We patrol a long coast and a land border from small airfields, and crewed aircraft cost us too much per hour.
We need a twin-engine surveillance unmanned aircraft that our own hangars can keep flying.

1. Supply six aircraft a year. Aim for €1.5 million each for airframe and undercarriage, without engines, propellers, electronics and sensors.
2. Carry 350 kg of payload: up to 100 kg at the camera position and 250 kg of receivers inside. Empty mass: 1,800 kg.
3. Carry our camera turret, 450 mm across, with six M8 threads on a 300 mm circle. In flight it must see the ground ahead, abeam and astern.
4. Carry our steerable 600 mm satellite dish, which sweeps a 330 mm radius and has four M8 threads on a 150 mm circle. It needs an open view of the sky.
5. Fly for 12 hours, and reach 200 km/h.
6. Burn the jet kerosene stocked at our airfields. On-board supply is 28 V.
7. Withstand 3.8 g, as for normal-category light aeroplanes, and touchdown at 2 m/s sink, both with a factor of 1.5 to failure.
8. Stop from 115 km/h within 300 m on dry pavement.
9. Pass a hangar door 23 m wide and 4 m high, with 11.5 m of floor behind it. For road moves, come apart into loads no longer than 12 m.
10. Loss of one engine, one flight computer or any one source of on-board power must leave it able to fly home and land.
11. Work in rain and dust, and at up to 40 °C on the ground.
12. Hangar staff must be able to repair skin damage with hand tools and no oven.

The designer's answer:

**What the aircraft must carry**

The brief's empty mass, payload and about 340 kg of fuel come to 2,490 kg, or 2,675 kg with the empty mass now estimated. I size the structure at 2,850 kg to leave room for growth.

- Flight: 3.8 × 2,850 × 9.81 = 106 kN of lift.
- Landing: I take 2.5 m/s rather than 2. Each main wheel then sees 30 kN up and 7.5 kN aft.

**Keeping propellers, camera and tail apart**

| Choice | Taken | Alternative, and why it loses |
|---|---|---|
| Engines | Tractors under the wing, 1.8 m from the centreline | At 1.4 m, the 1.8 m propellers would pass 32 mm from the fuselage; here they clear it by 432 mm |
| Tailplane | On top of the fin, at 3.3 m | At fuselage height its 3.9 m span would lie in the propeller wash, which reaches up to 2.46 m |
| Undercarriage | Retracting | A fixed nose leg would stand 418 mm behind the turret's axis, in its view astern |
| Wing joint | 4.25 m out | At the root it would carry about 148 kN m instead of 60 |
| Skins | Aluminium sheet | Carbon sandwich is lighter, but its repairs are harder without heat, and six aircraft a year must pay for its moulds |

With the struts fully compressed, and before the tyres squash, the propellers still clear the ground by 463 mm.

**A long wing that comes apart**

Endurance asks for span. At 16 m, induced drag would be (20.6/16)² = 1.66 times as high. I take 20.6 m, which passes the door.

The centre wing is one 8.5 m piece of constant chord, so its skins are flat or rolled and need no form blocks. That serves the price. Only the tapered outer panels are stretched over blocks.

The root caps are 100 × 20 mm, with centres 167 mm apart. Alone they would bear 148 kN m / 0.167 m / 2,000 mm² = 443 MPa. That is under yield but leaves no factor of 1.5, so skins and stringers must share the load. I estimate 300 MPa with their help.

At the joint, the outer wing lifts 27 kN at 2.6 m, or 70 kN m. Its own weight relieves this to about 60. A steel I-beam tongue enters the centre wing and is held by two 36 mm bolts, 255 mm apart. The outer one takes about 268 kN in double shear: 268,000 / (2 × 1,018) = 132 MPa. A 12 mm bolt at the rear spar takes drag. All three are reached through a hatch below.

The box between the spars holds the fuel, about 210 l a side. Collector ribs with flap valves keep fuel over the outlets.

**Legs that fold clear of the camera**

The main legs fold forward into the nacelles, and the nose leg folds aft, away from the turret. The main legs have two folding braces each and the nose leg one. With the leg down, each knee lies about 2 mm past dead centre against a stop, so wheel load can't fold it.

Each main strut must absorb ½ × 1,425 × 2.5² = 4.5 kJ. Its 200 mm stroke at 30 kN offers 6 kJ, so it must work at 74% efficiency. A tapered metering pin narrows the orifice through the stroke to keep the force even.

A drifting touchdown puts 14 kN sideways on the tyre. If this peaks 120 mm into the stroke, the slider sees 14 kN × 0.66 m / 10,980 mm³ = 840 MPa. It is therefore alloy steel, hardened to 44 HRC and ground.

**What each drive must move**

I size the surfaces for 225 km/h, where dynamic pressure is 2.4 kPa. Assuming that pressure at the hinge, falling to zero at the trailing edge, the moment is pressure × area × chord / 6.

| Axis | Needed | Available |
|---|---|---|
| Flap | 47 N m | 200 N m |
| Aileron | 21 N m | 73 N m |
| Elevator | 36 N m | 73 N m |
| Rudder | 61 N m | 86 N m |
| Main leg, nearly up | about 40 kg × 9.81 × 0.6 m = 235 N m | 8.8 kN × 62 mm × 88 / 195 = 246 N m through the braces; a thin margin on an estimated weight, with friction left out. A larger cylinder must be worked out before release, and tested |
| Nose steering | standing tyre to be tested | 90 N m |

Each surface has its own servo, arm and pushrod. The flap drives add holding brakes.

**Cooling a diesel in a closed cowl**

Kerosene points to a 180 hp aero diesel. The cowl's nose is a plenum, closed by a sealed baffle that carries two radiators. At 40 °C, 0.123 m² × 12 m/s × 1.13 kg/m³ × 1,005 × 70 K × 0.67 gives 79 kW. I expect the engine to reject 70 kW.

**Making six a year**

| Pieces | Material | Process and what it asks |
|---|---|---|
| Frames, ribs, spar webs and front spar caps | 7075-T6 | Laser-cut plate, some of it then milled; edges of loaded pieces must be, since the heat can crack 7075; flat shapes, with fitted holes reamed in jigs |
| Centre wing skins | 7075-T6 | Cut flat, and rolled where curved |
| Fuselage, nacelle, cowl and fin skins | 5052-H32 | Stretched over form blocks; split into open halves |
| Outer wing skins | 6061-T6 | Stretched over form blocks |
| Stringers and rear spar caps | 7075-T6 | Sawn extrusions; constant section |
| Strut barrels | 7075-T6 | Turned and bored from heavy tube; cross-arms and collars are separate rings |
| Forks, torque links, cross-arms | 7075-T6 | Milled from solid |
| Sliders, main axles, trunnion pins | 42CrMo4 | Turned, hardened and ground |
| Spar tongue | 42CrMo4 | Milled, heat-treated, bored and ground; plain reamed holes, no threads in the flanges |
| Engine truss | S355 | Mitred tube, TIG welded |
| Firewall | Stainless 304 | Laser-cut sheet |
| Radome and nose cap | ASA | Vacuum formed; radio passes through |
| Small fairings | PA12 | Sintered in powder |

Both nacelles share one design, which saves blocks and jigs. Engines, propellers, wheels, brakes, cylinders, servos and electronics are bought, except the gear controller.

**Power and lines after a failure**

Two 2.5 kW alternators and two batteries feed the 28 V system. One alternator gives 89 A. Computers, navigation, radio links, camera, engine controllers and receivers draw 79 A. The dish adds 4 A, the two fuel pumps 8 A, and the air data probe's heater and the wing-tip lights 4 A. That makes 95 A before the servos, so the receivers' 20 A must be shed. The servos' draw must be measured against the 14 A then left.

Three flight computers share the work. A nitrogen bottle lowers the legs if the hydraulic pump fails.

Looms run along both sides of the fuselage and behind the wing's rear spar. Each brake hose crosses the pin axes of the torque links, so strut travel doesn't stretch it.

**Order of assembly and service**

1. Join the rear frames to the keel, then fit floor rails, front frames, decks and the nose leg. Bolt on the fin spars and bond the shells.
2. Build the fin and tailplane.
3. Build the centre wing, pin on the outer wings, and bolt the wing to the fuselage through four lugs.
4. Hang the nacelles, then fit legs, engines and propellers.
5. Fit the inner flaps, close the tank roof, and fit the dorsal hatch and radome.

The nacelle shells are screwed on, because the leg pins are reached from outside the bay walls.

**Check against the brief**

| Target | Verdict |
|---|---|
| Price, six a year | Not costed, and the rate isn't shown. Flat-cut plate, a rolled centre wing and common nacelles serve both; quotes and shop hours must be added up before an offer |
| 350 kg payload | Places provided for 100 and 250 kg; strength to be tested |
| 1,800 kg empty | Missed: about 1,985 kg estimated. Metal skins are part of the price. With fuel and payload it stays under 2,850 kg. Will the buyer accept the extra 185 kg, plus balance weights? |
| Camera mounting and view | Mounting met: six M8 screws on a 300 mm circle. View missed astern: the belly aerial hides 4°, and blade tips cross the first 5° below level. The aerial must move under an outer wing, where it ends above the camera's axis. Will the buyer accept the blade tips? |
| Dish | Mounting met: four M8 screws on a 150 mm circle, and 351 mm down to the deck for the 330 mm sweep. Open view missed: the mast crosses beams astern up to about 45°, and propeller tips and the metal hatch cross lower ones. The mast must move aft to the tail boom, where it crosses only low beams. In their new places the nacelles shade the belly aerial and the fin shades the mast, so the radio link must be tested all round. How low does the buyer's satellite stand? |
| 12 hours | To be tested: 336 kg of fuel allows 28 kg/h for both engines |
| 200 km/h | To be tested |
| Kerosene, 28 V | 28 V met: both alternators give it. The diesel is to be bought with approval for jet kerosene |
| 3.8 g, factor 1.5 | To be tested. The tongue's net section is estimated at 490 MPa; 1.5 times that is just under the 750 MPa yield assumed. Handbooks promise only about 550 for 42CrMo4 sold 64 mm thick, so the tongue must be heat-treated to reach 750. Fatigue life is not worked, and must be before flight |
| 2 m/s touchdown, factor 1.5 | To be tested. At 1.5 times the drift load the slider sees 1.5 × 840 = 1,260 MPa. It may yield, but 44 HRC steel breaks only at about 1,400 MPa. Its toughness must be tested too |
| Stop in 300 m | To be tested: 900 N m on each 0.22 m wheel radius gives 8.2 kN, or about 180 m |
| Hangar | Met: 20.6 m span of 23, 3.54 m high of 4, 10.15 m long of 11.5 |
| 12 m loads | Met: the longest is the 10.15 m fuselage |
| Single failures | Back-ups provided; flight on one engine to be tested |
| Rain, dust, 40 °C | Dust missed: the struts have no wipers and the bays no doors. Each strut needs a wiper ring, and the openings from the nose bay into the fuselage need covers, since doors would stand open on the ground. Rain and cooling to be tested, and dust once these are fitted. The fuselage has no air inlet for up to 1.4 kW of heat from electronics and receivers; their cooling must be worked out first |
| Skin repair | Met for metal skins, which take sheet patches, riveted on cold with hand tools; plastic covers are replaced |

Two more weak spots remain. The turret pushes the nose leg aft, which leaves a 3.19 m wheelbase and about a fifth of the weight on the nose wheel, where 8 to 15% is usual. The main wheels must move about 0.2 m forward, or a sum must show that the elevators can raise the nose at take-off. The control surfaces have no mass balances, and flutter must be cleared before flight. Ailerons, elevators and rudder must get balance weights, sized by the flutter calculation. The model that follows has none of the changes asked for here, and must not be released without them.

design.py (build123d, millimetres) builds the pieces and their assembly, and ends with product, the parts list, where each made piece names the folder of its shop programs. Its other words: bodies: what moves as one, the first standing still; joins: how the copies of a body hold; joints: a tree, each at 0 in the pose drawn; stops: copies that meet at the end of a range; loops: pins that close a linkage; cables: drawn only; order: each copy with the way it comes from, and how far; show: about six seconds of the product at work; yearly: how many are made in a year; spec: the ratings, loads, sizes and flows of such a product; drives: what moves each axis; tools: tool points with their payload; balances: it walks, flies, swims or balances. Part 1 of 7:

FILE: design.py
"""X runs aft from the nose tip, y to starboard, z up from the tyres."""
import math
from bisect import bisect
from contextlib import contextmanager
from functools import cache

from build123d import *


# ---- Fuselage. Rows: x, half width, bottom, widest line, top, fullness above and below (0.552 is an ellipse)
FUSELAGE = (
    (215, 220, 1190, 1410, 1630, 0.552, 0.552),
    (480, 318, 1124, 1470, 1815, 0.54, 0.61),
    (800, 398, 1066, 1497, 1990, 0.55, 0.675),
    (1200, 452, 1022, 1502, 2103, 0.56, 0.735),
    (1600, 468, 993, 1503, 2115, 0.57, 0.765),
    (2200, 468, 964, 1503, 2038, 0.58, 0.785),
    (2850, 458, 946, 1495, 1925, 0.63, 0.785),
    (3500, 446, 936, 1460, 1830, 0.72, 0.79),
    (4200, 432, 932, 1405, 1778, 0.74, 0.8),
    (5000, 405, 934, 1340, 1712, 0.72, 0.78),
    (6000, 358, 940, 1305, 1643, 0.68, 0.72),
    (7000, 305, 965, 1305, 1624, 0.63, 0.66),
    (8000, 240, 1040, 1334, 1617, 0.58, 0.6),
    (8800, 175, 1170, 1377, 1584, 0.555, 0.555),
    (9300, 118, 1282, 1400, 1518, 0.552, 0.552),
)
SHELL = 1.5
RADOME_WALL, CAP_WALL, PRINT_WALL = 6, 3.5, 2.5
BOND, CLOSE_BOND = 0.1, 0.02  # bond lines; the close one where the skin is drawn down on a frame of the fin or a rib of the tank
SCREWED_SHELL = SHELL + 0.01  # a screwed skin lies right on its frames
LENGTH, SEAM_Z, RADOME_END, HATCH_END = 9500, 1530, 2850, 5712

# ---- Aerofoils: arcs as (radius, from, to), by the angle of their outward normal
WING_FOIL = ((1.05, 73, 95), (0.4, 95, 115), (0.14, 115, 140), (0.035, 140, 235), (0.16, 235, 255), (0.55, 255, 270))
TAIL_FOIL = ((2.1, 83.5, 97), (0.38, 97, 115), (0.017, 115, 245), (0.38, 245, 263), (2.1, 263, 276.5))
WING_X, WING_Z, CHORD, JOINT_Y = 3470, 1570, 1120, 4250  # leading edge, flat underside, centre chord, end of the centre wing
TIP_Y, TIP_CHORD, TIP_SWEEP, TIP_RISE, HALF_SPAN = 10130, 570, 415, 385, 10300
WING_SKIN, TAIL_SKIN, SURFACE_SKIN = 1.5, 1, 0.8
CENTRE_PANELS = {"upper skin": (None, 95), "leading edge": (95.1, 269.9), "lower skin": (270, None)}  # seams by the angle of the normal
OUTER_PANELS, OUTER_SEAM = {"upper skin": (None, 140), "leading edge": (95, 270), "lower skin": (235, None)}, 0.075  # as formed; trimmed upright at this share of the chord
TAIL_PANELS = {"upper skin": (None, 97), "leading edge": (97.1, 262.9), "lower skin": (263, None)}
FIN_PANELS = {-1: (181, None), 1: (None, 179)}
TAIL_X, TAIL_Z, TAIL_CHORD, TAIL_HALF = 8580, 3305, 840, 1960
FIN_LEAN, FIN_HEEL = 6.5, (9275, 1540)  # the trailing edge and a point of it
FIN = ((1490, 7530), (1625, 7695), (1715, 7808), (1810, 7890), (1950, 7970), (2090, 8035), (2440, 8195), (2880, 8398), (3320, 8600))  # z, leading edge

# ---- Nacelles, about their own centre plane
NACELLE_Y, THRUST_Z, COWL_SEAM = 1800, 1563, 1557
COWL = (
    (2320, 182, 1375, 1557, 1739, 0.552, 0.552),
    (2410, 248, 1225, 1557, 1800, 0.6, 0.64),
    (2560, 304, 1105, 1557, 1838, 0.65, 0.7),
    (2860, 342, 998, 1557, 1848, 0.66, 0.72),
    (3220, 355, 932, 1557, 1822, 0.64, 0.72),
)
NACELLE = (
    COWL[-1],
    (3700, 355, 902, 1430, 1752, 0.6, 0.72),
    (4200, 335, 915, 1325, 1660, 0.58, 0.68),
    (4600, 265, 974, 1266, 1548, 0.56, 0.62),
    (4880, 170, 1068, 1238, 1408, 0.552, 0.552),
)
NACELLE_END = 5080
SPINNER_TIP, SPINNER_END, SPINNER_R, SPINNER_WALL = 1865, 2310, 165, 1.2
PROP_X, PROP_R, PROP_CLOCK = 2230, 900, 14
TURRET_X, TURRET_Z, TURRET_R = 712, 850, 225
BLADE = ((170, 56, 56, 44), (230, 92, 44, 40), (320, 128, 30, 32), (450, 146, 20, 23), (600, 140, 14, 16), (750, 116, 9, 12), (860, 88, 6, 10), (PROP_R, 70, 4, 9))  # radius, chord, thickness, angle
BLADE_TRAVEL, FLANGE_PCD, BACKPLATE = 67, 101.6, 12  # fine pitch to feather; six 1/2 inch bolts of the ARP 502 flange
DISH_X, DISH_Z, DISH_R = 1480, 1745, 300
MAST_X, MAST_TOP, MAST_HOLE, BELLY_MAST_X, BELLY_MAST_END, BUMPER_X, PROBE_TIP = 3165, 3030, 64, 2390, 375, 7770, -645
VANE_AT, ROOT_BAND = (740, 1355), (472, 50, 0.8)  # the band's y, width and thickness
BOOM_COVERS = {"boom": ((6850, 7640, 1272, 1448), 6), "fin root": ((8250, 8420, 1272, 1468), 2)}  # on the port side: x and z from and to; screws along each edge
COVER_EDGE, COVER_R, CLINCH_HOLE = 14, 24, 6.4
HAND_HOLES = ((6890, 7270, 1318, 1418), (7334, 7600, 1318, 1418), (8272, 8398, 1318, 1438))  # under these covers, between the frames and over the longeron
GAP = 0.5  # between the edges of skins

# ---- Fuselage structure. Frames: x of the front face, thickness
FRAMES = {
    "nose": (215, 6), "turret": (430, 4), "bay front": (980, 4), "bay middle": (1650, 4), "bay rear": (2330, 4), "hatch": (2858, 12),
    "front spar": (3713, 10), "rear spar": (4131, 10), "hydraulic": (4894, 12), "boom": (5690, 12), "second boom": (6500, 4),
    "third boom": (7300, 4), "fin front": (8136, 6), "fin main": (8860, 10), "tail": (9294, 6),
}
FRAME_DEPTH, SILL, LONGERON, KEEL, RAIL = 60, (50, 8), (40, 6), (40, 12), (16, 20)  # width, thickness
NOTCH_PLAY = 0.7  # one flank of a frame's notch locates the plate in it; the other leaves this for the plate's thickness, and adhesive fills it
LONGERON_Z, FLOOR_Z, FLOOR_Y, FLOOR_BAR, TURRET_DECK_Z, DISH_DECK_Z = 1302, 1060, 128, (25, 15), 1230, 1390
FLOOR_SCREWS = {"hatch": 6, "front spar": 5, "rear spar": 5, "hydraulic": 6, "boom": 6}  # the frames that carry the floor rails, and the thread in the edge of each
FLOOR_THREAD, FLOOR_OVERHANG = 22, 6  # depth of these threads; a rail's ends beyond its frames
TRAY, TRAY_X, TRAY_SCREWS = (520, 460, 4), {"radio": 3400, "computer": 4520, "power": 5400}, 480
RADOME_SCREWS, RADOME_SCREW_Z, RADOME_PLAY, RADOME_WASHER = (500, 2800, 13), 1543, 4, (25, 1.5, 8)  # each end of the radome moves by this play in 50 K; flange, its thickness, sleeve
PAYLOAD_X, PAYLOAD_TRAY, PAYLOAD_SCREWS, PAYLOAD_GRID, PAYLOAD_SOCKET = 3927, (380, 560, 8), 340, (150, 160), (75, -240)
HATCH_SCREWS = ((2864, 1560), (2864, 1760), (2864, 1890), (MAST_X, 1560), (MAST_X, 1820), (4900, 1560), (4900, 1660), (5696, 1560), (5696, 1635))  # x, z
PANEL_SCREWS = ((-80, 1030), (80, 1030), (-120, 1678), (120, 1678))
TURRET_PCD, DISH_PCD = 300, 150
SUMP_DRAIN_AT, BILGE_HOLES, BILGE_Y = (3970, 985), (3690, 4110, 4400), 18
ALTIMETER_AT, ALTIMETER_SOCKET = (4840, 60), (0, 45)  # x and y of its aerial in the belly; its socket on the inertial unit
# Equipment: length, width, height, and where each stands on its tray or on the hydraulic panel
UNITS = {
    "Flight computer": (240, 130, 170), "Inertial unit": (150, 150, 120), "Data link": (340, 190, 190), "Satellite modem": (340, 190, 150),
    "Battery": (250, 200, 220), "Power distribution unit": (200, 450, 160), "Engine controller": (200, 150, 50), "Fuel pump": (180, 70, 70),
    "Hydraulic pump": (340, 110, 115), "Reservoir": (110, 230, 120), "Valve manifold": (220, 130, 60), "Gas bottle": (90, 360, 105), "Controller case": (220, 130, 70),
    "Accumulator": (200, 60, 88), "Wing fuse box": (340, 70, 45), "Expansion tank": (200, 50, 100),
}
ON_TRAY = {
    "radio": (("Data link", 0, -100), ("Satellite modem", 0, 100)),
    "computer": (("Flight computer", -70, -150), ("Flight computer", -70, 0), ("Flight computer", -70, 150), ("Inertial unit", 150, 0)),
    "power": (("Battery", 103, -110), ("Battery", 103, 110), ("Power distribution unit", -128, 0)),
    "hydraulic": (("Hydraulic pump", 0, 1175), ("Reservoir", -210, 1430), ("Valve manifold", 0, 1320), ("Gas bottle", 228, 1370), ("Controller case", 0, 1520), ("Accumulator", 0, 1626)),
}
CASE_WALL, CASE_FLOOR, BOARD, BOARD_Z, BOARD_SCREWS, SOCKET_X, SOCKET_Z = 4, 5, (160, 100, 1.6), 14, (148, 88), 40, 45
SOCKET_H, BOARD_PLUG_Y, DECK_WAY, LANE_YS, LANE_ZS = 18, -39, 1060, (298, 314, 330), (1310, 1326, 1342, 1358, 1374, 1390)

# ---- Wing structure, measured from the leading edge and the underside of the centre wing
SPAR_X, REAR_SPAR_X, WEB, SPAR_CAP, REAR_CAP = 265, 670, 4, (100, 20), (40, 30, 5)  # the rear caps are angles: flange, leg, wall
OUTER_SPAR_X, OUTER_WEB, OUTER_CAP, OUTER_CAP_T = (SPAR_X, 549), 3, (85, 18), 15  # at the root and at the tip
RIB, HEAVY_RIB, CENTRE_RIB, FLAP_RIB = 3, 6, 10, 15
OUTER_RIB, RIB_FLANGE, RIB_SCREWS, STRINGER_SLOT = 15, 6, (65, 95, 125), 12  # heights of the screws that hold the two root ribs to the tongue
CENTRE_RIBS, TANK_END, FILLER = (420, 1000, 1520, 2080, 2600, 2950), 3600, (383, 3300)
OUTER_RIBS = (4275, 4525, 5090, 5750, 6387, 7000, 7650, 8300, 8900, 9500)
LUG_Y, HANGER_Y, LUG_WIDTH, LUG_T, LUG_DROP, LUG_SHIM, LUG_SCREWS = 300, 128, 80, 12, 70, 3, ((-20, 50), (20, 50), (-20, 88), (20, 88))
TONGUE_RUN, TONGUE_T, TONGUE_WEB, TONGUE_FLANGE, TONGUE_BOSS, TONGUE_PLAY, TONGUE_LEAD = (3902, 4534), 64, 10, 17, 66, 0.2, (2, 15)
CHEEK_T, CHEEK_RUN, CAP_MARGIN, SPAR_PIN, SPAR_PINS, DOUBLER_BOLTS = 20, (3610, 4232), 8, 36, ((3940, 95), (4195, 95)), (90, 40, (3750, 95))
CAP_BOLT, CHEEK_BOLTS = (12, 20, 30, 46), (3660, 4200, 7)  # diameter, head, plain shank, length; the row along the caps
TONGUE_BOLT, TONGUE_BOLTS, TONGUE_ROWS = (10, 17, 31, 47), (55, 244, 10), (15, 49)  # likewise; the two rows are staggered
DRAG_T, DRAG_PIN, DRAG_EYE, DRAG_CHEEK, DRAG_CHEEK_BOLTS = 12, (4218, 68), 24, (4122, 4239, 68, 6), (30, 36, (4153, 68))  # the cheeks: from, to, height, thickness
DRAG_ANGLE, DRAG_ANGLE_Y, DRAG_ANGLE_BOLTS, DRAG_SCREWS = (35, 38, 4, 210), 4395, (26, 160, 3), (38, 64, 90)  # flange, leg, wall, length; the bolts' depth, span and count
STRINGERS = {"box": (24, 4, 36, 1180), "outer": (24, 2.5, 36, 320), "lower": (24, 2, 24, math.inf), "seam": (32, 2.5, 12, 160)}  # T sections: foot, blade, depth, radius of the foot's face
STRINGER_FOOT, BOX_STRINGERS, OUTER_STRINGERS, OUTER_STRINGER_END = 2.5, (84.5, 81, 77.5), (99, 85, 81.5, 77.5, 73.5), 8920  # by the angle of the skin's normal
LOWER_STRINGERS = ((455, 568), (555, 630), (655, 692))  # x at the joint and at their end
CAP_BUTT, STRINGER_BUTT, SPLICE, SPLICE_BOLTS = 2775, 2340, (260, 24, 6), (18, 48, 78)  # length, width, thickness; the bolts, each way from the butt
FLOOR_T, TANK_HATCH, TANK_HATCH_X, ROOT_HATCH_Y, SUMP_T, GASKET, COVER_T, FLAP_VALVE_AT = 2, (150, 200), 500, 190, 15, (1, 0.85), 3, (500, 19)
JOINT_HATCH, JOINT_HATCH_AT, HATCH_LAND = (190, 250), (506, 4030), 24
FILLER_SCREW, EARTH_AT = 41, (466, 3760)
WING_LOOM, PIPE_WAY, DROP_Y = (705, 70), (800, 48), 120
TIP_BLADE_X, TIP_BLADE_T = 620, 24

# ---- Tail structure
FIN_RIBS, FIN_TOP = (1690, 2000, 2620), (3218, 12)
HINGE_RIBS, HINGE_RIB, HINGE_RIB_SCREWS = {"Lower": 700, "Middle": -125, "Upper": -700}, 15, 24  # down the rudder's hinge line from its middle
FIN_SPARS = {"fin front": (6, 1440, 50), "fin main": (15, 1400, 42)}  # thickness, height and half width of the foot
UPPER_SPAR, FIN_TENON, FIN_NOSE, FIN_HEAD, FIN_HEAD_BOLTS = (8165, 24, 6), 20, (25, 8), (90, 90, 60), (30, 45)  # the swept spar's x, lean and thickness
TAIL_RIBS, TAIL_SPAR, TAIL_BOLTS, TAIL_ROOT = (130, 480, 830, 1200, 1570, 1900), (300, 40, 80, 3), (193, 352), (22, 20)
TAIL_LOOM, TAIL_TIP, TAIL_SCREW_Z = (394, 0), 12, 30

# ---- Control surfaces: nose radius, half the wedge angle, span, travel, setting as drawn
SURFACES = {"Flap": (35, 8.5, 2100, (0, 30), 10), "Aileron": (25, 8.5, 1840, (-20, 20), 0), "Elevator": (25, 6.5, 1840, (-25, 25), 0), "Rudder": (35, 6.5, 1600, (-25, 25), 0)}
WING_SURFACES = {"inner flap": 3170, "outer flap": 5325, "inner aileron": 7320, "outer aileron": 9175}
ELEVATOR_Y, RUDDER_Z = 1010, 2345
# About the hinge line
HINGE_SPAR_X, HINGE_WEB, HINGE_FLANGE, COVE_X = -45, 4, (20, 2.5), -14
HINGE_T, HINGE_R, HINGE_SCREWS, HINGE_INSET, MID_HINGE, TUBE_D, TUBE_WALL = 10, 16, 9, 150, -60, 20, 2
SURFACE_RIB, HORN_RIB, LEVER_T, HORN_DROP, HORN_SCREWS, ARM_R, PUSHROD, ROD_END = 3, 15, 10, 35, (38, 64), 68, 128, 36
HORN_FOOT, KEY_HOLE, NUT_PLATE, ROD_BOLT, TUBE_LEAD, TUBE_LOCK = 22, 40, (70, 30, 6), 8, (0.4, 4), 12
SERVO, SERVO_FOOT, SERVO_NECK, ROD_THREAD, WASHER = (110, 45, 110), 70, 16, 13, 1.6

# Limit loads, at 2850 kg, with a factor of 1.5 to failure: 3.8 g in flight, which bends the wing by 148 kN m at its root (300 MPa) and 60 kN m at its joints;
# a landing at 2.5 m/s, which puts 30 kN up and 7.5 kN aft on each main wheel, 47 kN into each of its two braces and 24 kN m of twist into the wing box;
# 13 kN up and 10.5 kN aft on the nose wheel with its strut at rest, which puts 101 kN into its single brace

# ---- Landing gear. A strut is measured from the lower end of its barrel, a leg from its pivot
MAIN_PIVOT, NOSE_PIVOT = (4320, 1090), (1130, 1160)
LEGS = {  # barrel end under the pivot, half width of the cross-arm and of the bay, plane of the braces
    "main": (310, 160, 170, 125), "nose": (450, 135, 145, 100),
}
TYRES = {"main": (440, 160, 152, 124), "nose": (360, 120, 127, 96)}  # diameter, width, rim diameter, rim width: 17.5x6.25-6 and 5.00-5
BARREL_LENGTH, BARREL_D, SLIDER_D, CAP_D, CAP_PCD, CAP_T = 500, 86, 60, 116, 102, 12
STROKE, BORE, SLIDER_BORE, HEAD_Z, SLIDER_TOP = 200, 66, 50, 250, 290
COLLAR_SEAT, BRACKET_SEAT, BARREL_THREAD, ARM_SEAT, PRESS = 80, 83, 88, 90, 0.08
CROWN_Z, FORK_T, FORK_BOLT_Z, GAS_VALVE_Z, FORK_Y = (-310, -250), 80, -270, -236, {"main": (110, 158), "nose": (68, 90)}
COLLAR_Z, LINK_X, LINK_Z, LINK_LENGTH, LINK_WIDTH, LINK_LUG, LINK_R = (8, 38), 70, (23, -265), 175, 59.6, 30, 12
ARM_Z, ARM_WEB, ARM_T, EAR_T, BAY_WALL = (-82, -18), {"main": (-74, -24), "nose": (-78, -18)}, 60, 26, 8
BRACE_LUG, BRACE_POST, BRACE_LENGTH, BRACE_EAR, BRACE_T, CLEVIS = (0, -100), (-350, 80), 196.8, (90, -93), 15, 39.6
BRACES = {"main": (BRACE_T, CLEVIS, 21, 16, 18), "nose": (25, 49.6, 25, 25, 28)}  # thickness, width of a clevis, radius of an eye, its pin, its bush
CLEVIS_ROOF, EAR_STEP, HUB_FLANGE, HUB_SCREW_R, HUB_DOUBLER_Z = -62, -39, (148, 20), 60, (1080, 1335)
BAY_CLEAT, BAY_CLEAT_Z, BAY_CLEAT_BOLTS = (40, 5, 170), 1240, (24, 65, 35)  # leg, wall, length; its bolts from the heel, and from the middle in each leg
JACK_LENGTH, JACK_STROKE, JACK_LEAN = 325, 85, {"main": 22, "nose": 18}  # one stroke folds a main leg by 93 degrees and the nose leg by 90
BRACE_EAR_R, BRACE_JOURNAL, STOP_FROM_KNEE, TRUNNION_BOSS, ORIFICE = 18, 40, 50, (160, 20), {"main": 14, "nose": 16}
GLAND, LINK_EYE = (48, 55), 12.04
SQUAT_SWITCH, SQUAT_AT, SQUAT_GAP = (12, 1, 35), 35, 1  # thread, pitch, length; its place along the upper torque link, and its gap to it
SQUAT_BOSS, SQUAT_BOSS_ENDS, SQUAT_BOSS_ROOT = (5, 17), (-23, 11), 8.5  # its faces, behind the switch's; its ends, from the switch's axis; its root radius
FLANGE_SCREWS = 26  # radius of the screws round trunnion pins and posts
BEARINGS = {"main": (40, 68, 19, 14.5, 52), "nose": (25, 47, 15, 11.5, 42)}  # 32008 and 32005: bore, outside, width, cup width, outer face
BRAKE_SCREWS = ((-22, 52), (22, 52))

# ---- Nacelle structure and engine installation
FIREWALL_X, FIREWALL_T, NACELLE_FRAME_T, NACELLE_REAR_X, FORMER_X, FORMER_T, REAR_FRAME_T = 3200, 1, 12, 4600, 3290, 10, 15
BRIDGE_Z, BRIDGE_NOTCH_Z, BRIDGE_WAY, BEAM_TAB = 1320, 1430, (1470, 130), (1200, 1330)  # lower edge of the frames across the bay; their way for lines: z, diameter
HANGER, HANGER_Z, HANGER_BOLTS, BRIDGE_BOLT = (70, 8, 220), 1450, (-85, 0, 85), -50
ANGLE, ANGLE_BOLT, ANGLE_SCREWS = (50, 12, 460), 22, (-136, -106, -76, 76, 106, 136)
TRUSS_Z, TRUSS_HALF, TRUSS_TUBE, TRUSS_ENDS, PAD_T, RING_X, RING_T = 1410, 200, (22, 2), (28, 166), 8, 3000, 10
MOUNT_R, MOUNT_BORE, MOUNT_SWELL, MOUNT_CUP, MOUNT_PAD = 240, 50, 0.6, (64, 40), (64, 10)  # diameter and length of a mount's cup, and of each of its pads
COWL_RAIL_Z, COWL_SCREWS, COWL_REAR_SCREWS = 1548, (2450, 3130, 5), (1060, 1280, 1500, 1640, 1780)
EXHAUST_AT, EXHAUST_TUBE, EXHAUST_RUN = (2760, 205, 1380), (50, 1.5), (255, 100, 33, 48)  # straight, bend radius, angle, straight
ENGINE_FRONT, GEARBOX, AIR_FILTER = 2580, ((0, 1425, 95), (0, THRUST_Z, 80)), (0, 1712, 55)  # y, z, radius
INTERCOOLER_AT, INTERCOOLER_CORE, COOLER_SCREWS, DUCT_T, DUCT_LAP, DUCT_SLOPE = (2790, -205, 1625), (260, 190, 50), (80, -35), 2, 25, 48
RADIATOR_AT, RADIATOR_CORE, RADIATOR_CORNER, RADIATOR_TANK = (172, 1492), (145, 490, 80), (60, 120), (68, 32, 40)  # y and z; width, height, depth
BAFFLE_T, BAFFLE_SPACER, BAFFLE_SCREWS, SEAL, SEAL_GAP = 3, (25, 20), (150, 400, (0, 1455)), (20, 28), 22  # a seal's width and free height; from the cowl's outside to the edge that it presses on
EXPANSION_Z, EXPANSION_RISE, EXPANSION_DRUM, EXPANSION_PORTS = 1695, 65, (90, 240), (85, -50)  # its foot, and its axis over that; diameter and length; y of the feed and of the vent


# ======== Sketches and features that many pieces share
UP, DOWN, AFT, FORE, RIGHT, LEFT = (0, 0, 1), (0, 0, -1), (1, 0, 0), (-1, 0, 0), (0, 1, 0), (0, -1, 0)
ON, UNDER = (Align.CENTER, Align.CENTER, Align.MIN), (Align.CENTER, Align.CENTER, Align.MAX)
CUT, KEEP = Mode.SUBTRACT, Mode.INTERSECT
SIDES = (-1, 1)  # port, starboard
PITCH = {3: 0.5, 4: 0.7, 5: 0.8, 6: 1, 8: 1.25, 10: 1.5, 12: 1.75, 12.7: 1.27, 16: 2, 20: 2.5, 24: 3, 36: 4}


def sin(a):
    return math.sin(math.radians(a))


def cos(a):
    return math.cos(math.radians(a))


def tan(a):
    return math.tan(math.radians(a))


def polar(r, a, centre=(0, 0)):
    return centre[0] + r * cos(a), centre[1] + r * sin(a)


def heading(a, b):
    return math.degrees(math.atan2(b[1] - a[1], b[0] - a[0]))


def knee(a, b, first, second, hand=1):
    """Where a link from a meets a link from b, left of the line from a to b."""
    d = math.dist(a, b)
    return polar(first, heading(a, b) + hand * math.degrees(math.acos((first**2 + d**2 - second**2) / (2 * first * d))), a)


def circle_of(r, count, start=0):
    return [polar(r, start + 360 * k / count) for k in range(count)]


def corners(dx, dy, centre=(0, 0)):
    return [(centre[0] + i * dx / 2, centre[1] + j * dy / 2) for i in SIDES for j in SIDES]


def mirrored(points):
    return [(side * y, z) for side in SIDES for y, z in points]


def spread(a, b, count):
    return [a + (b - a) * k / (count - 1) for k in range(count)]


def at(point, z=UP, x=None):
    return Location(Plane(point, x_dir=x, z_dir=z))


def outline(points):
    """A face through corners (x, y), or (x, y, radius) where they are rounded."""
    path = []
    for before, here, after in zip([points[-1], *points], points, [*points[1:], points[0]]):
        p = Vector(here[:2])
        a, b = (Vector(before[:2]) - p).normalized(), (Vector(after[:2]) - p).normalized()
        r, half = here[2] if len(here) > 2 else 0, a.get_angle(b) / 2
        path.append((p + a * r / tan(half), p + (a + b).normalized() * (r / sin(half) - r), p + b * r / tan(half)) if r else (p,))
    edges = []
    for here, after in zip(path, [*path[1:], path[0]]):
        edges += [Edge.make_three_point_arc(*here)] if len(here) > 1 else []
        edges += [Edge.make_line(here[-1], after[0])] if (here[-1] - after[0]).length > 1e-6 else []
    return facing_up(edges)


def facing_up(edges):
    face = Face(Wire(edges))
    return face if face.normal_at().Z > 0 else -face


def rounded_box(x0, x1, y0, y1, r):
    return [(x0, y0, r), (x1, y0, r), (x1, y1, r), (x0, y1, r)]


def window(x0, x1, y0, y1, r=0):
    return outline(rounded_box(x0, x1, y0, y1, r))


def lever(*eyes):
    """The outline round eyes (x, y, radius), taken anticlockwise."""
    normals = [heading(a, b) - math.degrees(math.acos((a[2] - b[2]) / math.dist(a[:2], b[:2]))) for a, b in zip(eyes, [*eyes[1:], eyes[0]])]
    edges = []
    for k, (eye, after) in enumerate(zip(eyes, [*eyes[1:], eyes[0]])):
        sweep_angle = (normals[k] - normals[k - 1]) % 360
        edges.append(Edge.make_three_point_arc(*(polar(eye[2], normals[k - 1] + sweep_angle * f, eye) for f in (0, 0.5, 1))))
        edges.append(Edge.make_line(polar(eye[2], normals[k], eye), polar(after[2], normals[k], after)))
    return facing_up(edges)


def along_z(sketch, z0, z1, mode=Mode.ADD):
    extrude(Plane.XY.offset(z0) * sketch, amount=z1 - z0, dir=UP, mode=mode)


def along_y(sketch, y0, y1, mode=Mode.ADD, place=Location()):
    """Extrudes a sketch drawn in x and z."""
    extrude(place * (Plane.XZ.offset(-y0) * sketch), amount=y1 - y0, dir=Plane(place).y_dir, mode=mode)


def along_x(sketch, x0, x1, mode=Mode.ADD):
    """Extrudes a sketch drawn in y and z."""
    extrude(Plane.YZ.offset(x0) * sketch, amount=x1 - x0, dir=AFT, mode=mode)


def turn(profile, mode=Mode.ADD, place=Location()):
    """Revolves a profile of (radius, z) about z."""
    revolve(place * (Plane.XZ * outline(profile)), axis=Axis.Z.located(place), mode=mode)


def boss(point, way, d, length, mode=Mode.ADD):
    with Locations(at(point, way)):
        Cylinder(d / 2, length, align=ON, mode=mode)


def on_face(points, z=0, way=UP):
    return [at((x, y, z), way, AFT) for x, y in points]


def drill(mouths, d, depth, above=0):
    """Holes into the faces at these places, whose z points out of the work."""
    with Locations(*[mouth * Pos(0, 0, above) for mouth in mouths]):
        Cylinder(d / 2, depth + above, align=UNDER, mode=CUT)


def pierce(points, d):
    """Holes right through a plate that lies on XY."""
    drill(on_face(points, 40), d, 80)


def tap(mouths, d, depth, above=0):
    """Blind threads, drilled three pitches deeper."""
    drill(mouths, d, depth, above)
    drill(mouths, round(d - PITCH[d], 1), depth + 3 * PITCH[d])


def hexagon(across_flats, z0, z1, mode=Mode.ADD):
    along_z(outline(circle_of(across_flats / 2 / cos(30), 6)), z0, z1, mode)


def plate(sketch, thickness, *holes, windows=()):
    """A flat piece on XY with windows, and holes given as (diameter, places)."""
    with BuildPart() as flat:
        extrude(sketch, amount=thickness, dir=UP)
        for opening in windows:
            along_z(opening, -1, thickness + 1, CUT)
        for d, points in holes:
            pierce(points, d)
    return flat.part


# ======== Lines of the fuselage and the nacelles
@cache
def curvatures(rows):
    """Second derivatives of the natural spline through each column."""
    steps, columns = [b[0] - a[0] for a, b in zip(rows, rows[1:])], []
    for values in list(zip(*rows))[1:]:
        bend = [0.0] * len(rows)
        for _ in range(40):
            for i in range(1, len(rows) - 1):
                kink = (values[i + 1] - values[i]) / steps[i] - (values[i] - values[i - 1]) / steps[i - 1]
                bend[i] = (6 * kink - steps[i - 1] * bend[i - 1] - steps[i] * bend[i + 1]) / (2 * (steps[i - 1] + steps[i]))
        columns.append(bend)
    return columns


def faired(rows, x):
    i = min(max(bisect([r[0] for r in rows], x) - 1, 0), len(rows) - 2)
    step = rows[i + 1][0] - rows[i][0]
    b = (x - rows[i][0]) / step
    a = 1 - b
    return [a * u + b * v + ((a**3 - a) * m[i] + (b**3 - b) * m[i + 1]) * step**2 / 6 for u, v, m in zip(rows[i][1:], rows[i + 1][1:], curvatures(rows))]


def station(rows, x, wall=0):
    """The row at x, a wall's thickness inside the outer surface."""
    here, ahead = faired(rows, x), faired(rows, x + 1)
    half, bottom, mid, top = (here[i] + way * wall * math.hypot(1, ahead[i] - here[i]) for i, way in enumerate((-1, 1, 0, -1)))
    fullness = []
    for edge, k, inner in ((3, 4, top), (1, 5, bottom)):
        across = Vector(here[edge] - here[2], here[0]).normalized() * (1 if edge == 3 else -1)
        reach = [across.dot(Vector(r[0] * (0.5 + 0.375 * r[k]), r[2] + (r[edge] - r[2]) * (0.5 + 0.375 * r[k]))) for r in (here, ahead)]
        shoulder = reach[0] - wall * math.hypot(1, reach[1] - reach[0]) - across.Y * mid
        fullness.append((shoulder / across.dot(Vector(half, inner - mid)) - 0.5) / 0.375)
    return half, bottom, mid, top, *fullness


def quadrants(row):
    half, bottom, mid, top, above, below = row
    return [[(s * half, mid), (s * half, mid + k * (z - mid)), (s * half * k, z), (0, z)] for s, z, k in ((1, top, above), (-1, top, above), (-1, bottom, below), (1, bottom, below))]


def cross_section(row):
    return Face(Wire([Edge.make_bezier(*(q[::-1] if i % 2 else q)) for i, q in enumerate(quadrants(row))]))


@cache
def hull(rows, wall=0):
    """The smooth body through the rows, or the room inside its wall; it runs a little past both ends."""
    between = [x for a, b in zip(rows, rows[1:]) for x in spread(a[0], b[0], 5)[:-1]][1:]
    xs = sorted(between + [row[0] + way * step for row, way in ((rows[0], 1), (rows[-1], -1)) for step in (-10, -6, 0, 10)])
    return Solid.make_loft([(Plane.YZ.offset(x) * cross_section(station(rows, x, wall))).outer_wire() for x in xs])


def on_quadrant(poles, measure):
    """The point of a quadrant at which the measure changes its sign."""
    point = lambda t: [sum(p[i] * w for p, w in zip(poles, ((1 - t) ** 3, 3 * t * (1 - t) ** 2, 3 * t * t * (1 - t), t**3))) for i in (0, 1)]
    low, high, first = 0, 1, measure(*point(0))
    for _ in range(32):
        t = (low + high) / 2
        low, high = (t, high) if measure(*point(t)) * first > 0 else (low, t)
    return point(t)


def breadth(rows, x, z, wall=0):
    row = station(rows, x, wall)
    return on_quadrant(quadrants(row)[0 if z > row[2] else 3], lambda _, v: v - z)[0]


def height(rows, x, y, way, wall=0):
    return on_quadrant(quadrants(station(rows, x, wall))[0 if way > 0 else 3], lambda u, _: u - abs(y))[1]


def on_skin(rows, x, z, side, wall=0):
    """A place on the skin, with z along its outward normal."""
    y = breadth(rows, x, z)
    normal = Vector(breadth(rows, x - 0.5, z) - breadth(rows, x + 0.5, z), side, breadth(rows, x, z - 0.5) - breadth(rows, x, z + 0.5))
    return at((x, side * y, z), normal) * Pos(0, 0, -wall)


def frame_outline(rows, x, thickness, wall=SHELL + BOND):
    """The largest flat plate that stands inside the skin from x to x + thickness, drawn in y and z."""
    mid, edges = station(rows, x)[2], []
    for q in range(4):
        points = []
        for a in spread(90 * q, 90 * q + 90, 31):
            ray = min(max(a, 90 * q + 1e-7), 90 * q + 90 - 1e-7)
            reach = []
            for row in (station(rows, x, wall), station(rows, x + thickness, wall)):
                y, z = (row[0], mid) if a % 180 == 0 else on_quadrant(quadrants(row)[q], lambda u, v: (v - mid) * cos(ray) - u * sin(ray))
                reach.append(math.hypot(y, z - mid))
            points.append(polar(min(reach), a, (0, mid)))
        edges.append(Edge.make_spline([Vector(p) for p in points]))
    return facing_up(edges)


def bevelled_plate(rows, x, thickness, square=0, wall=SHELL + BOND):
    """A frame's blank whose edge follows the taper of the skin, behind the part of it that is left square."""
    front, back = (frame_outline(rows, x + z, 0, wall) for z in (square, thickness))
    loft([front] * (square > 0) + [Pos(0, 0, square) * front, Pos(0, 0, thickness) * back], ruled=True)


def strip(edge, width):
    """A band from a faired edge to the same curve, a width lower."""
    first, second = [Vector(p) for p in edge], [Vector(x, y - width) for x, y in reversed(edge)]
    return facing_up([Edge.make_spline(first), Edge.make_line(first[-1], second[0]), Edge.make_spline(second), Edge.make_line(second[-1], first[0])])


def waterline(rows, x0, x1, z0, z1, wall):
    return [(x, min(breadth(rows, x, z, wall + BOND) for z in (z0, z1))) for x in spread(x0, x1, max(12, round((x1 - x0) / 70)))]


# ======== Aerofoils
@cache
def unit_foil(foil):
    """Centre and radius of each arc, for a leading edge at x = 0 and a trailing edge at (1, 0)."""
    centres = [(0, 0)]
    for (r, _, end), (next_r, _, _) in zip(foil, foil[1:]):
        centres.append(polar(r - next_r, end, centres[-1]))
    a, b = foil[0][1], foil[-1][2]
    p, q = foil[0][0], centres[-1][0] * cos(b) + centres[-1][1] * sin(b) + foil[-1][0]
    apex = ((p * sin(b) - q * sin(a)) / sin(b - a), (q * cos(a) - p * cos(b)) / sin(b - a))
    nose = next(c[0] - r for c, (r, start, end) in zip(centres, foil) if start < 180 < end)
    size = apex[0] - nose
    return [((c[0] - nose) / size, (c[1] - apex[1]) / size, r / size, start, end) for c, (r, start, end) in zip(centres, foil)]


def foil_point(foil, chord, angle, inset=0):
    x, z, r, _, _ = next(arc for arc in unit_foil(foil) if arc[3] <= angle <= arc[4])
    return Vector(polar(r * chord - inset, angle, (x * chord, z * chord)))


def foil_tail(foil, chord, way, short, inset=0):
    """A point of the straight upper (1) or lower (-1) run, so far short of the trailing edge."""
    normal = foil[0][1] if way > 0 else foil[-1][2]
    return Vector(polar(-inset, normal, polar(short, normal + 90 * way, (chord, 0))))


def foil_edges(foil, chord, inset, start=None, end=None, short=15):
    """The contour between two angles; None runs on to the trailing edge."""
    angles = sorted({a for arc in foil for a in (*arc[1:], start, end) if a and (start or 0) <= a <= (end or 360)})
    point = lambda a: foil_point(foil, chord, a, inset)
    edges = [Edge.make_three_point_arc(point(a), point((a + b) / 2), point(b)) for a, b in zip(angles, angles[1:])]
    upper = [] if start else [Edge.make_line(foil_tail(foil, chord, 1, short, inset), point(angles[0]))]
    lower = [] if end else [Edge.make_line(point(angles[-1]), foil_tail(foil, chord, -1, short, inset))]
    return upper + edges + lower


def foil_face(foil, chord, inset=0, short=15):
    edges = foil_edges(foil, chord, inset, short=short)
    return facing_up([*edges, Edge.make_line(edges[-1] @ 1, edges[0] @ 0)])


def skin_edges(foil, chord, thickness, start, end, inset=0):
    """Upper and lower panels meet at the trailing edge with a bond line between them."""
    return foil_edges(foil, chord, inset, start, end, (thickness + BOND / 2) / tan((foil[-1][2] - foil[0][1] - 180) / 2))


def foil_skin(foil, chord, thickness, start, end):
    outer, inner = (skin_edges(foil, chord, thickness, start, end, inset) for inset in (0, thickness))
    return facing_up([*outer, Edge.make_line(outer[-1] @ 1, inner[-1] @ 1), *inner[::-1], Edge.make_line(inner[0] @ 0, outer[0] @ 0)])


def foil_top(foil, chord, x, inset=0):
    """Height of the upper contour at x."""
    for cx, cz, r, start, end in unit_foil(foil):
        if x > foil_point(foil, chord, start, inset).X:
            return ((chord - x) * cos(start) - inset) / sin(start)
        if x >= foil_point(foil, chord, min(end, 180), inset).X:
            return cz * chord + math.sqrt((r * chord - inset) ** 2 - (x - cx * chord) ** 2)


def panel(y):
    """Leading edge, underside and chord of the wing at y, measured from the centre wing's."""
    f = max(abs(y) - JOINT_Y, 0) / (TIP_Y - JOINT_Y)
    return TIP_SWEEP * f, TIP_RISE * f, CHORD + (TIP_CHORD - CHORD) * f


def wing_plane(y):
    return Plane((panel(y)[0], y, panel(y)[1]), x_dir=AFT, z_dir=LEFT)


def fin_station(z):
    """Leading edge and chord of the fin at z."""
    nose = faired(FIN, z)[0]
    return nose, FIN_HEEL[0] + (z - FIN_HEEL[1]) * tan(FIN_LEAN) - nose


def fin_section(z, inset=0, short=10):
    return Pos(fin_station(z)[0], 0) * foil_face(TAIL_FOIL, fin_station(z)[1], inset, short)


FIN_LEVELS = [z for a, b in zip(FIN, FIN[1:]) for z in spread(a[0], b[0], 4)[:-1]] + [FIN[-1][0]]


# ======== The parts list and the build sequence
PIECES, PLACES, BODIES = {}, {}, {"airframe": []}
JOINS, JOINTS, LOOPS, STOPS, DRIVES, CABLES, ORDER = [], [], [], [], [], [], []
BENCH = {"base": Location(), "steps": ORDER}
HARD, PLAIN, SOFT, STEEL, STAINLESS = "aluminium 7075-T6", "aluminium 6061-T6", "aluminium 5052-H32", "alloy steel 42CrMo4", "stainless steel 304"
PRIMER, GREY, WHITE, ORANGE, RED, BLACK = "#a9b36c paint", "#a3afbd paint", "#dfe3e8 paint", "#f08c1e paint", "#e8431c paint", "#1d2024 paint"


def made(name, material=HARD, finish="anodised aluminium", threads=()):
    PIECES[name] = {"folder": name.lower().replace(" ", "_"), "material": material, "finish": finish} | ({"threads": list(threads)} if threads else {})
    return cache


def bought(name, unit, grams, finish="zinc steel", material="steel", threads=()):
    PIECES[name] = {"bought": unit, "grams": grams, "finish": finish, "material": material} | ({"threads": list(threads)} if threads else {})
    return cache


def threads(mouths, d, depth, male=False, pitch=None):
    return [{"male": male, "d": d, "pitch": pitch or PITCH[d], "from": listed(m.position), "to": listed((m * Pos(0, 0, -depth)).position)} for m in mouths]


def stud(d, top, bottom, male=True, pitch=None):
    return threads([Pos(0, 0, top)], d, top - bottom, male, pitch)


def listed(vector):
    return [round(v, 6) for v in vector]


def spot(point):
    return listed((BENCH["base"] * Pos(*point)).position)


def toward(way):
    return listed(Vector(spot(Vector(way) * 1000)).sub(Vector(spot((0, 0, 0)))).normalized())


@contextmanager
def within(base):
    """Places and ways are given in this frame."""
    before = BENCH["base"]
    BENCH["base"] = before * base
    yield
    BENCH["base"] = before


def way_in(way, travel, then):
    """A straight way in, or a path with further moves, from the place outward."""
    if then:
        return {"path": [listed(Vector(toward(move)) * Vector(move).length) for move in (Vector(way) * travel, *then)]}
    return {} if way is None else {"from": toward(way), "travel": travel}


@contextmanager
def aside(name, way, travel, then=()):
    """Builds a subassembly on the bench, then brings it in."""
    before, steps, coming = BENCH["steps"], [], way_in(way, travel, then)
    BENCH["steps"] = steps
    yield
    BENCH["steps"] = before
    before += [{"group": name, "steps": steps}, {"put": ["@" + name]} | coming]


def put(piece, place=Location(), way=None, travel=60, body="airframe", unit=False, then=(), **joins):
    """Adds a copy. unit: it comes with the copy before it. joins: kind of join = the copy or copies that it is joined to."""
    PLACES.setdefault(piece, []).append(BENCH["base"] * place)
    copy = f"{piece}-{len(PLACES[piece])}"
    BODIES.setdefault(body, []).append(copy)
    if unit:
        BENCH["steps"][-1]["put"].append(copy)
    else:
        BENCH["steps"].append({"put": [copy]} | way_in(way, travel, then))
    JOINS.extend([copy, other, kind] for kind, others in joins.items() for other in ([others] if isinstance(others, str) else others))
    return copy


STANDARDS = {"Screw": "ISO4762", "Button screw": "ISO7380", "Set screw": "ISO4026", "Lock nut": "ISO7040"}
GRADES, HOT_SCREW = {"Screw": "alloy steel 12.9", "Lock nut": "steel"}, "Screw M8x16"


def fasten(piece, seats, body="airframe", then=()):
    """Screws, bolts or nuts on these seats, each coming in along its own axis. Screws without a lock nut are set with thread locker."""
    kind, _, size = piece.rpartition(" ")
    length, last = int(size.partition("x")[2] or 24), None
    if kind in STANDARDS:
        grade = {"finish": "zinc steel", "material": GRADES[kind]} if kind in GRADES and piece != HOT_SCREW else {"finish": "stainless steel"}
        PIECES[piece] = {"bought": f"{STANDARDS[kind]} {size}"} | grade
    elif kind == "Fitted bolt":
        d, grip = int(size.partition("x")[0]), length
        length += bolt_tail(d)
        bought(piece, f"close-tolerance aircraft bolt M{d}, plain shank {grip} mm, 1250 MPa", round(0.00617 * d * d * (length + 1.5 * d)), material=GRADES["Screw"], threads=stud(d, -grip - 1, -length))
    for seat in seats:
        way = Plane(seat).z_dir
        place, travel = (seat * Pos(0, 0, -length), length + 20) if kind == "Shoulder screw" else (seat, length + 2)
        put(piece, place, way, travel, body, last is not None and (way - last).length < 1e-6, then)
        last = way


def bolt_through(d, seats, grip, body="airframe", then=()):
    """Fitted bolts with lock nuts: only their plain shanks lie in the reamed holes. then: the rest of the nuts' way."""
    fasten(f"Fitted bolt {d}x{round(grip)}", seats, body)
    fasten(f"Lock nut M{d}", [seat * at((0, 0, -grip), DOWN) for seat in seats], body, then)


def joint(name, on, moves, point, axis, travel=None, kind="hinge", **more):
    JOINTS.append({"name": name, "type": kind, "on": on, "moves": moves, "at": spot(point), "axis": toward(axis)} | ({"range": travel} if travel else {}) | more)


def loop(first, second, point, axis):
    LOOPS.append({"between": [first, second], "at": spot(point), "axis": toward(axis)})


def drive(name, fixed, moving, rated, peak, speed, brake=False):
    DRIVES.append({"joint": name, "by": [fixed, moving], "rated": rated, "peak": peak, "speed": speed, "brake": brake})


def copies(piece, shape):
    return [place * shape for place in PLACES[piece]]


def hand(side):
    return "port" if side < 0 else "starboard"


def handed(side, name):
    return f"{hand(side).capitalize()} {name}"


def across(x):
    """The place of a plate drawn in y and z, with its front face at x."""
    return Location(Plane.YZ.offset(x))


def upright(y, thickness):
    """The place of a plate drawn in x and z, centred on y."""
    return Location(Plane.XZ.offset(-y - thickness / 2))


def either(side, place, thickness):
    """A starboard plate's place, or that of the same plate turned over for port."""
    plane, flip = Plane(place), lambda v: Vector(v.X, -v.Y, v.Z)
    return place if side > 0 else at(flip(plane.origin + plane.z_dir * thickness), -flip(plane.z_dir), flip(plane.x_dir))


def seen_from(place, seats):
    return [place.inverse() * seat for seat in seats]


def raised(seats, by):
    return [seat * Pos(0, 0, by) for seat in seats]


# ======== Standard parts
HEADS = {3: (5.5, 2.5), 4: (7, 3), 5: (8.5, 4), 6: (10, 5), 8: (13, 6), 10: (16, 8), 12: (18, 10), 16: (24, 14)}  # head, socket
NUTS = {6: (10, 5.2, 7), 8: (13, 6.8, 9.2), 10: (16, 8.4, 11.4), 12: (18, 10.8, 14.4), 16: (24, 14.8, 19.6), 36: (55, 29, 33)}  # across flats, height of the hexagon and in all


def shank(d, length):
    return [(0, -length), (d / 2 - 0.6, -length), (d / 2, 0.6 - length), (d / 2, 0)]


def make_screw(d, length):
    head, socket = HEADS[d]
    with BuildPart() as screw:
        turn([*shank(d, length), (head / 2, 0), (head / 2, 0.9 * d), (0.45 * head, d), (0, d)])
        hexagon(socket, 0.45 * d, d, CUT)
    return screw.part


def make_button_screw(d, length):
    head = {5: 9.5, 6: 10.5}[d]
    with BuildPart() as screw:
        turn([*shank(d, length), (head / 2, 0), (head / 2, 0.4), (0.42 * head, 0.28 * d), (0.42 * d, 0.55 * d), (0, 0.55 * d)])
        hexagon(d - 2, 0.22 * d, d, CUT)
    return screw.part


def make_set_screw(d, length):
    with BuildPart() as screw:
        turn([*shank(d, length), (0, 0)])
        hexagon(d / 2, -0.6 * d, 0, CUT)
    return screw.part


def bolt_tail(d):
    return math.ceil(NUTS[d][2] + 2 * PITCH[d])


def make_fitted_bolt(d, grip):
    r, relief = d / 2 - 0.015, d / 2 - 0.65 * PITCH[d]
    with BuildPart() as bolt:
        turn([*shank(d, grip + bolt_tail(d))[:-1], (d / 2, -grip - 1), (relief, -grip - 1), (relief, 1 - grip), (r, 1 - grip), (r, 0), (0, 0)])
        hexagon(NUTS[d][0], 0, 0.6 * d)
    return bolt.part


def make_lock_nut(d):
    flats, high, whole = NUTS[d]
    with BuildPart() as nut:
        hexagon(flats, 0, high)
        turn([(0, high), (0.47 * flats, high), (0.4 * flats, whole), (0, whole)])
        pierce([(0, 0)], d)
    return nut.part


PIECES["Washer M8"] = {"bought": "ISO7089 M8", "finish": "stainless steel"}


def make_washer_m8():
    return turned(ring(8.4, 16, 0, WASHER))


def thin_nut(d, flats, high):
    with BuildPart() as nut:
        hexagon(flats, 0, high)
        pierce([(0, 0)], d)
    return nut.part


PIECES["Jam nut M8"] = {"bought": "ISO4035 M8", "finish": "stainless steel"}


def make_jam_nut_m8():
    return thin_nut(8, 13, 4)


def turned(profile):
    with BuildPart() as piece:
        turn(profile)
    return piece.part


def ring(bore, d, z0, z1):
    return [(bore / 2, z0), (d / 2, z0), (d / 2, z1), (bore / 2, z1)]


SHOULDERS = {12: (10, 16, 7.91, 3, 18, 8, 4.9), 16: (12, 18, 9.57, 4, 24, 10, 6.6)}  # ISO 7379: thread, tail, neck, neck length, head, height, socket


def shoulder_screw(d, length):
    thread, tail, neck, neck_length, head, high, socket = SHOULDERS[d]
    point, edge, top = 0.6 * PITCH[thread], 0.04 * head, length + high
    with BuildPart() as screw:
        turn([(0, -tail), (thread / 2 - point, -tail), (thread / 2, point - tail), (thread / 2, -neck_length), (neck / 2, -neck_length), (neck / 2, 0), (0.47 * d, 0), (d / 2, 0.03 * d),
              (d / 2, length - 2), (0.47 * d, length - 2), (0.47 * d, length), (head / 2, length), (head / 2, top - edge), (head / 2 - edge, top), (0, top)])
        hexagon(d / 2, top - socket, top, CUT)
    return screw.part


def shouldered(d, length, grams):
    thread, tail, _, neck_length = SHOULDERS[d][:4]
    return bought(f"Shoulder screw {d}x{length}", f"shoulder screw {d} x {length}, M{thread}, ISO 7379, 12.9", grams, "blackened steel", "alloy steel 12.9", stud(thread, -neck_length, -tail))


@shouldered(12, 30, 49.1)
def make_shoulder_screw_12x30():
    return shoulder_screw(12, 30)


@shouldered(12, 60, 75.7)
def make_shoulder_screw_12x60():
    return shoulder_screw(12, 60)


@shouldered(16, 40, 108.2)
def make_shoulder_screw_16x40():
    return shoulder_screw(16, 40)


@bought("Hinge bush", "wrapped composite bush 20 x 23 x 10", 8, "bronze")
def make_hinge_bush():
    return turned(ring(TUBE_D + 0.02, 23, 0, HINGE_T))


@bought("Brace bush", "wrapped composite bush 16 x 18 x 15", 6, "bronze")
def make_brace_bush():
    return turned(ring(16.04, 18, 0, BRACE_T))


@bought("Nose brace bush", "wrapped composite bush 25 x 28 x 25", 23, "bronze")
def make_nose_brace_bush():
    """Bears 162 MPa at the limit load, of the 250 that it may."""
    thick, _, _, pin, bush = BRACES["nose"]
    return turned(ring(pin + 0.02, bush, 0, thick))


@bought("Brace root bush", "wrapped composite bush 40 x 44 x 25", 50, "bronze")
def make_brace_root_bush():
    return turned(ring(BRACE_JOURNAL + 0.04, BRACE_JOURNAL + 4, 0, BRACES["nose"][0]))


@bought("Spring pin", "slotted spring pin ISO 8752 6 x 16", 2.2, "blackened steel", "spring steel")
def make_spring_pin():
    return turned([(1.8, -4.5), (2.6, -4.5), (3, -3.5), (3, 10.5), (2.6, 11.5), (1.8, 11.5)])


def grommet(hole, bore, groove):
    """Sits in a hole of a sheet that lies on z = 0."""
    r = hole / 2
    return turned([(bore / 2, -2), (r + 2, -2), (r + 4, 0), (r, 0), (r, groove), (r + 0.8, groove), (r - 1, groove + 2.5), (bore / 2, groove + 2.5)])


@bought("Blanking grommet", "closed rubber grommet for a 40 mm hole in 1 to 1.5 mm sheet", 8, "#9aa3ad plastic", "rubber EPDM")
def make_blanking_grommet():
    return grommet(KEY_HOLE, 0, WING_SKIN)

@bought("Firewall grommet", "fire-resistant silicone grommet, 12 mm bore, for a 20 mm hole", 3, "red rubber", "silicone")
def make_firewall_grommet():
    return grommet(20, 12, FIREWALL_T)


@bought("Loom grommet", "fire-resistant silicone grommet, 7 mm bore, for a 20 mm hole", 3, "red rubber", "silicone")
def make_loom_grommet():
    return grommet(20, 7, FIREWALL_T)


@bought("Wing grommet", "rubber grommet, 48 mm bore, for a 56 mm hole", 7, "black rubber", "rubber NBR")
def make_wing_grommet():
    return grommet(56, 48, WING_SKIN)


@bought("Guide bush", "wrapped composite bush 60 x 65 x 40", 147, "bronze")
def make_guide_bush():
    return turned(ring(SLIDER_D, SLIDER_D + 5, 0, 40))


@bought("Collar bush", "wrapped composite bush 80 x 85 x 30", 145, "bronze")
def make_collar_bush():
    return turned(ring(COLLAR_SEAT, COLLAR_SEAT + 5, *COLLAR_Z))


@bought("Rod seal", "hydraulic rod seal 60 x 70 x 7, polyurethane u-cup, 400 bar", 7, "blue", "rubber")
def make_rod_seal():
    r = SLIDER_D / 2
    return turned([(r + 0.1, 0), (r + 5, 0), (r + 5.4, 7), (r + 3.8, 7), (r + 2.5, 3), (r + 1.2, 7), (r - 0.4, 7)])


@bought("Collar circlip", "shaft circlip DIN 471 80 x 2.5, groove 76.5 x 2.65", 27, "blackened steel", "spring steel")
def make_collar_circlip():
    with BuildPart() as clip:
        turn(ring(76.5, 90, 0, 2.5))
        along_z(window(-50, 0, -4, 4), 0, 2.5, CUT)
        pierce([(-41, -8), (-41, 8)], 3)
    return clip.part


PIECES["Collar circlip"]["flexible"] = True
PIECES["Barrel O ring"], PIECES["Slider O ring"] = ({"bought": f"ORING {bore - 5}x3", "material": "rubber NBR"} for bore in (BORE, SLIDER_BORE))


def o_ring(bore):
    with BuildPart() as seal:
        Torus(bore / 2 + 1.5, 1.5)
    return seal.part


def make_barrel_o_ring():
    return o_ring(BORE - 5)


def make_slider_o_ring():
    return o_ring(SLIDER_BORE - 5)


ROD_END_UNIT, ROD_END_EYE, ROD_END_BALL = "female rod end M8, right-hand, bore 8, 10 kN", (22, 9), (15.88, 12)


@bought("Rod end", ROD_END_UNIT, 32.7, material="zinc steel", threads=threads([at((0, 0, -ROD_END), DOWN)], 8, 16))
def make_rod_end():
    (head, wide), ball = ROD_END_EYE, ROD_END_BALL[0]
    with BuildPart() as end:
        Cylinder(head / 2, wide, rotation=(90, 0, 0))
        fillet(end.edges().filter_by(GeomType.CIRCLE), 0.15 * wide)
        boss((0, 0, -ROD_END), UP, 12.5, ROD_END - (ball + head) / 4)
        hexagon(14, -ROD_END, 5 - ROD_END)
        drill([at((0, 0, -ROD_END), DOWN)], 8, 16)
        drill([at((0, side * wide / 2, 0), (0, side, 0)) for side in SIDES], 0.7 * ball + 0.3 * head, 0.05 * wide)
        Sphere(ball / 2 + 0.03, mode=CUT)
    return end.part


@bought("Rod end ball", ROD_END_UNIT, 10.3, "chrome", "bearing steel")
def make_rod_end_ball():
    with BuildPart() as ball:
        Sphere(ROD_END_BALL[0] / 2)
        Box(*ROD_END_BALL, ROD_END_BALL[0], mode=KEEP)
        Cylinder(4, ROD_END_BALL[1], rotation=(90, 0, 0), mode=CUT)
    return ball.part


# ======== Control surfaces. Each is drawn about the middle of its hinge line: x aft, y along the hinge
SERVO_AXIS = (HINGE_SPAR_X - HINGE_WEB - SERVO_FOOT, 0)
SERVO_PLACE = at((SERVO_AXIS[0], LEVER_T / 2 + SERVO_NECK, 0), LEFT, AFT)
SERVO_PLUG = (SERVO_FOOT - SERVO[0], 0, -80)
SERVO_FOOT_SEATS = [at((SERVO_FOOT, y, z), AFT) for y, z in corners(24, 70, (0, -SERVO[2] / 2))]
SERVO_FACE_SEATS = on_face(corners(72, 28, (8, 0)))
SERVO_THREADS = threads(SERVO_FOOT_SEATS + SERVO_FACE_SEATS, 6, 13)
FAST_SERVO = "rotary servo actuator 28 V 6 A, dual-wound brushless motor, gearbox and encoder, 90 N m rated, 150 N m peak, 70 deg/s"
SLOW_SERVO = "rotary flap actuator 28 V 3 A, brushless motor, gearbox, encoder and holding brake, 200 N m rated, 300 N m peak, 6 deg/s"


def servo_case():
    with BuildPart() as case:
        along_z(window(SERVO_FOOT - SERVO[0], SERVO_FOOT, -SERVO[1] / 2, SERVO[1] / 2, 4), -SERVO[2], 0)
        boss((0, 0, 0), UP, 32, 3)
        boss(SERVO_PLUG, FORE, 20, 12)
        drill(on_face([(0, 0)], 3), 20, 33)
        drill(SERVO_FOOT_SEATS + SERVO_FACE_SEATS, 6, 13)
    return case.part


def servo_shaft():
    with BuildPart() as shaft:
        boss((0, 0, -29.9), UP, 19.94, 29.9 + SERVO_NECK)
        along_z(window(-7, 7, -7, 7, 1), SERVO_NECK, SERVO_NECK + LEVER_T - 0.5)
        boss((0, 0, SERVO_NECK), UP, 12, LEVER_T + 16)
    return shaft.part


@bought("Servo", FAST_SERVO, 1900, BLACK, "aluminium", SERVO_THREADS)
def make_servo():
    return servo_case()


@bought("Servo shaft", FAST_SERVO, 140, threads=stud(12, SERVO_NECK + LEVER_T + 16, SERVO_NECK + LEVER_T - 0.5))
def make_servo_shaft():
    return servo_shaft()


@bought("Flap servo", SLOW_SERVO, 2300, BLACK, "aluminium", SERVO_THREADS)
def make_flap_servo():
    return servo_case()


@bought("Flap servo shaft", SLOW_SERVO, 140, threads=PIECES["Servo shaft"]["threads"])
def make_flap_servo_shaft():
    return servo_shaft()


@made("Servo arm")
def make_servo_arm():
    return plate(lever((0, 0, 17), (ARM_R, 0, 11)), LEVER_T, (ROD_BOLT, [(ARM_R, 0)]), windows=[window(-7.05, 7.05, -7.05, 7.05, 0.8)])


@made("Pushrod", STAINLESS, "stainless steel")
def make_pushrod():
    with BuildPart() as rod:
        boss((0, 0, ROD_END - ROD_THREAD), UP, 8, PUSHROD - 2 * (ROD_END - ROD_THREAD))
    return rod.part


HINGE_SLOT, BALL_Z, BALL_TOP = HINGE_T + 2, WASHER + ROD_END_BALL[1] / 2, WASHER + ROD_END_BALL[1]
SERVO_HATCH = rounded_box(-186, -74, -76, 136, 10)  # for the arm, the servo and the middle hinge's screws
NUT_PLATES, NUT_PLATE_HOLES = [(-107, -92), (-107, 152)], [(-25, 0), (25, 0)]
FAIRING_SCREWS, FAIRING_Y, FAIRING_WALL = [(x + u, y) for x, y in NUT_PLATES for u, _ in NUT_PLATE_HOLES], -5, 2
HINGE_SEATS = [at((HINGE_SPAR_X, side * HINGE_SCREWS, HINGE_T / 2), FORE) for side in SIDES]


@made("Hinge lug")
def make_hinge_lug():
    with BuildPart() as lug:
        extrude(outline([(HINGE_SPAR_X, -HINGE_R), (HINGE_R, -HINGE_R, HINGE_R), (HINGE_R, HINGE_R, HINGE_R), (HINGE_SPAR_X, HINGE_R)]), amount=HINGE_T)
        pierce([(0, 0)], 23)
        tap(HINGE_SEATS, 5, 14)
    return lug.part


@made("Horn", finish=GREY)
def make_horn():
    """Drawn from where the lower skin leaves the nose radius."""
    with BuildPart() as horn:
        extrude(outline([(8, 0), (-17, -HORN_DROP - 10, 9), (14, -HORN_DROP - 10, 9), (29, -HORN_FOOT), (74, -HORN_FOOT, 3), (74, 0)]), amount=LEVER_T)
        pierce([(0, -HORN_DROP)], ROD_BOLT)
        drill([at((x, 0, LEVER_T / 2), RIGHT) for x in HORN_SCREWS], 5.5, HORN_FOOT)
    return horn.part


@made("Pushrod fairing", "PA12", GREY)
def make_pushrod_fairing():
    """Open aft; its flange lies on z = 0 and covers the servo's hatch."""
    with BuildPart() as fairing:
        along_z(window(-196, -64, NUT_PLATES[0][1] - 12, NUT_PLATES[1][1] + 12, 12), -FAIRING_WALL, 0)
        for inset, mode in ((0, Mode.ADD), (FAIRING_WALL, CUT)):
            rows = ((-290, 10, 5), (-235, 24, 29), (-170, 29, 45), (-100, 29, 48), (-45 + inset, 29, 48))
            sections = [Plane.YZ.offset(x + inset * (k == 0)) * outline([(inset - w, inset), (inset - w, inset - h, min(w, h) * 0.55 - inset), (w - inset, inset - h, min(w, h) * 0.55 - inset), (w - inset, inset)]) for k, (x, w, h) in enumerate(rows)]
            loft([Pos(0, FAIRING_Y, 0) * section for section in sections], mode=mode)
        drill(on_face(FAIRING_SCREWS), 5.5, FAIRING_WALL)
    return fairing.part


@made("Nut plate")
def make_nut_plate():
    long, wide, thickness = NUT_PLATE
    return plate(window(-long / 2, long / 2, -wide / 2, wide / 2, 3), thickness, (5, NUT_PLATE_HOLES))


def hinge_stations(kind):
    reach = SURFACES[kind][2] / 2 - HINGE_INSET
    return -reach, MID_HINGE, reach


def wedge_depth(kind, x, inset=0):
    """Half the thickness of the trailing wedge at x."""
    r, half = SURFACES[kind][:2]
    return (r - inset - x * sin(half)) / cos(half)


def fixed_skin(kind):
    return WING_SKIN if kind in ("Flap", "Aileron") else TAIL_SKIN


def flank(kind):
    """Length of a surface's flat side, from the nose radius to the bonded trailing edge."""
    r, half = SURFACES[kind][:2]
    return ((r - SURFACE_SKIN) * cos(half) - BOND) / sin(half)


def teardrop(kind, r, length):
    half = SURFACES[kind][1]
    top, bottom = polar(r, 90 - half), polar(r, half - 90)
    return [Edge.make_line(polar(length, -half, top), top), Edge.make_three_point_arc(top, (-r, 0), bottom), Edge.make_line(bottom, polar(length, half, bottom))]


def underside(kind):
    """The lower skin's outer face, from where it leaves the nose radius."""
    return Rot(0, -SURFACES[kind][1], 0) * Pos(0, 0, -SURFACES[kind][0])
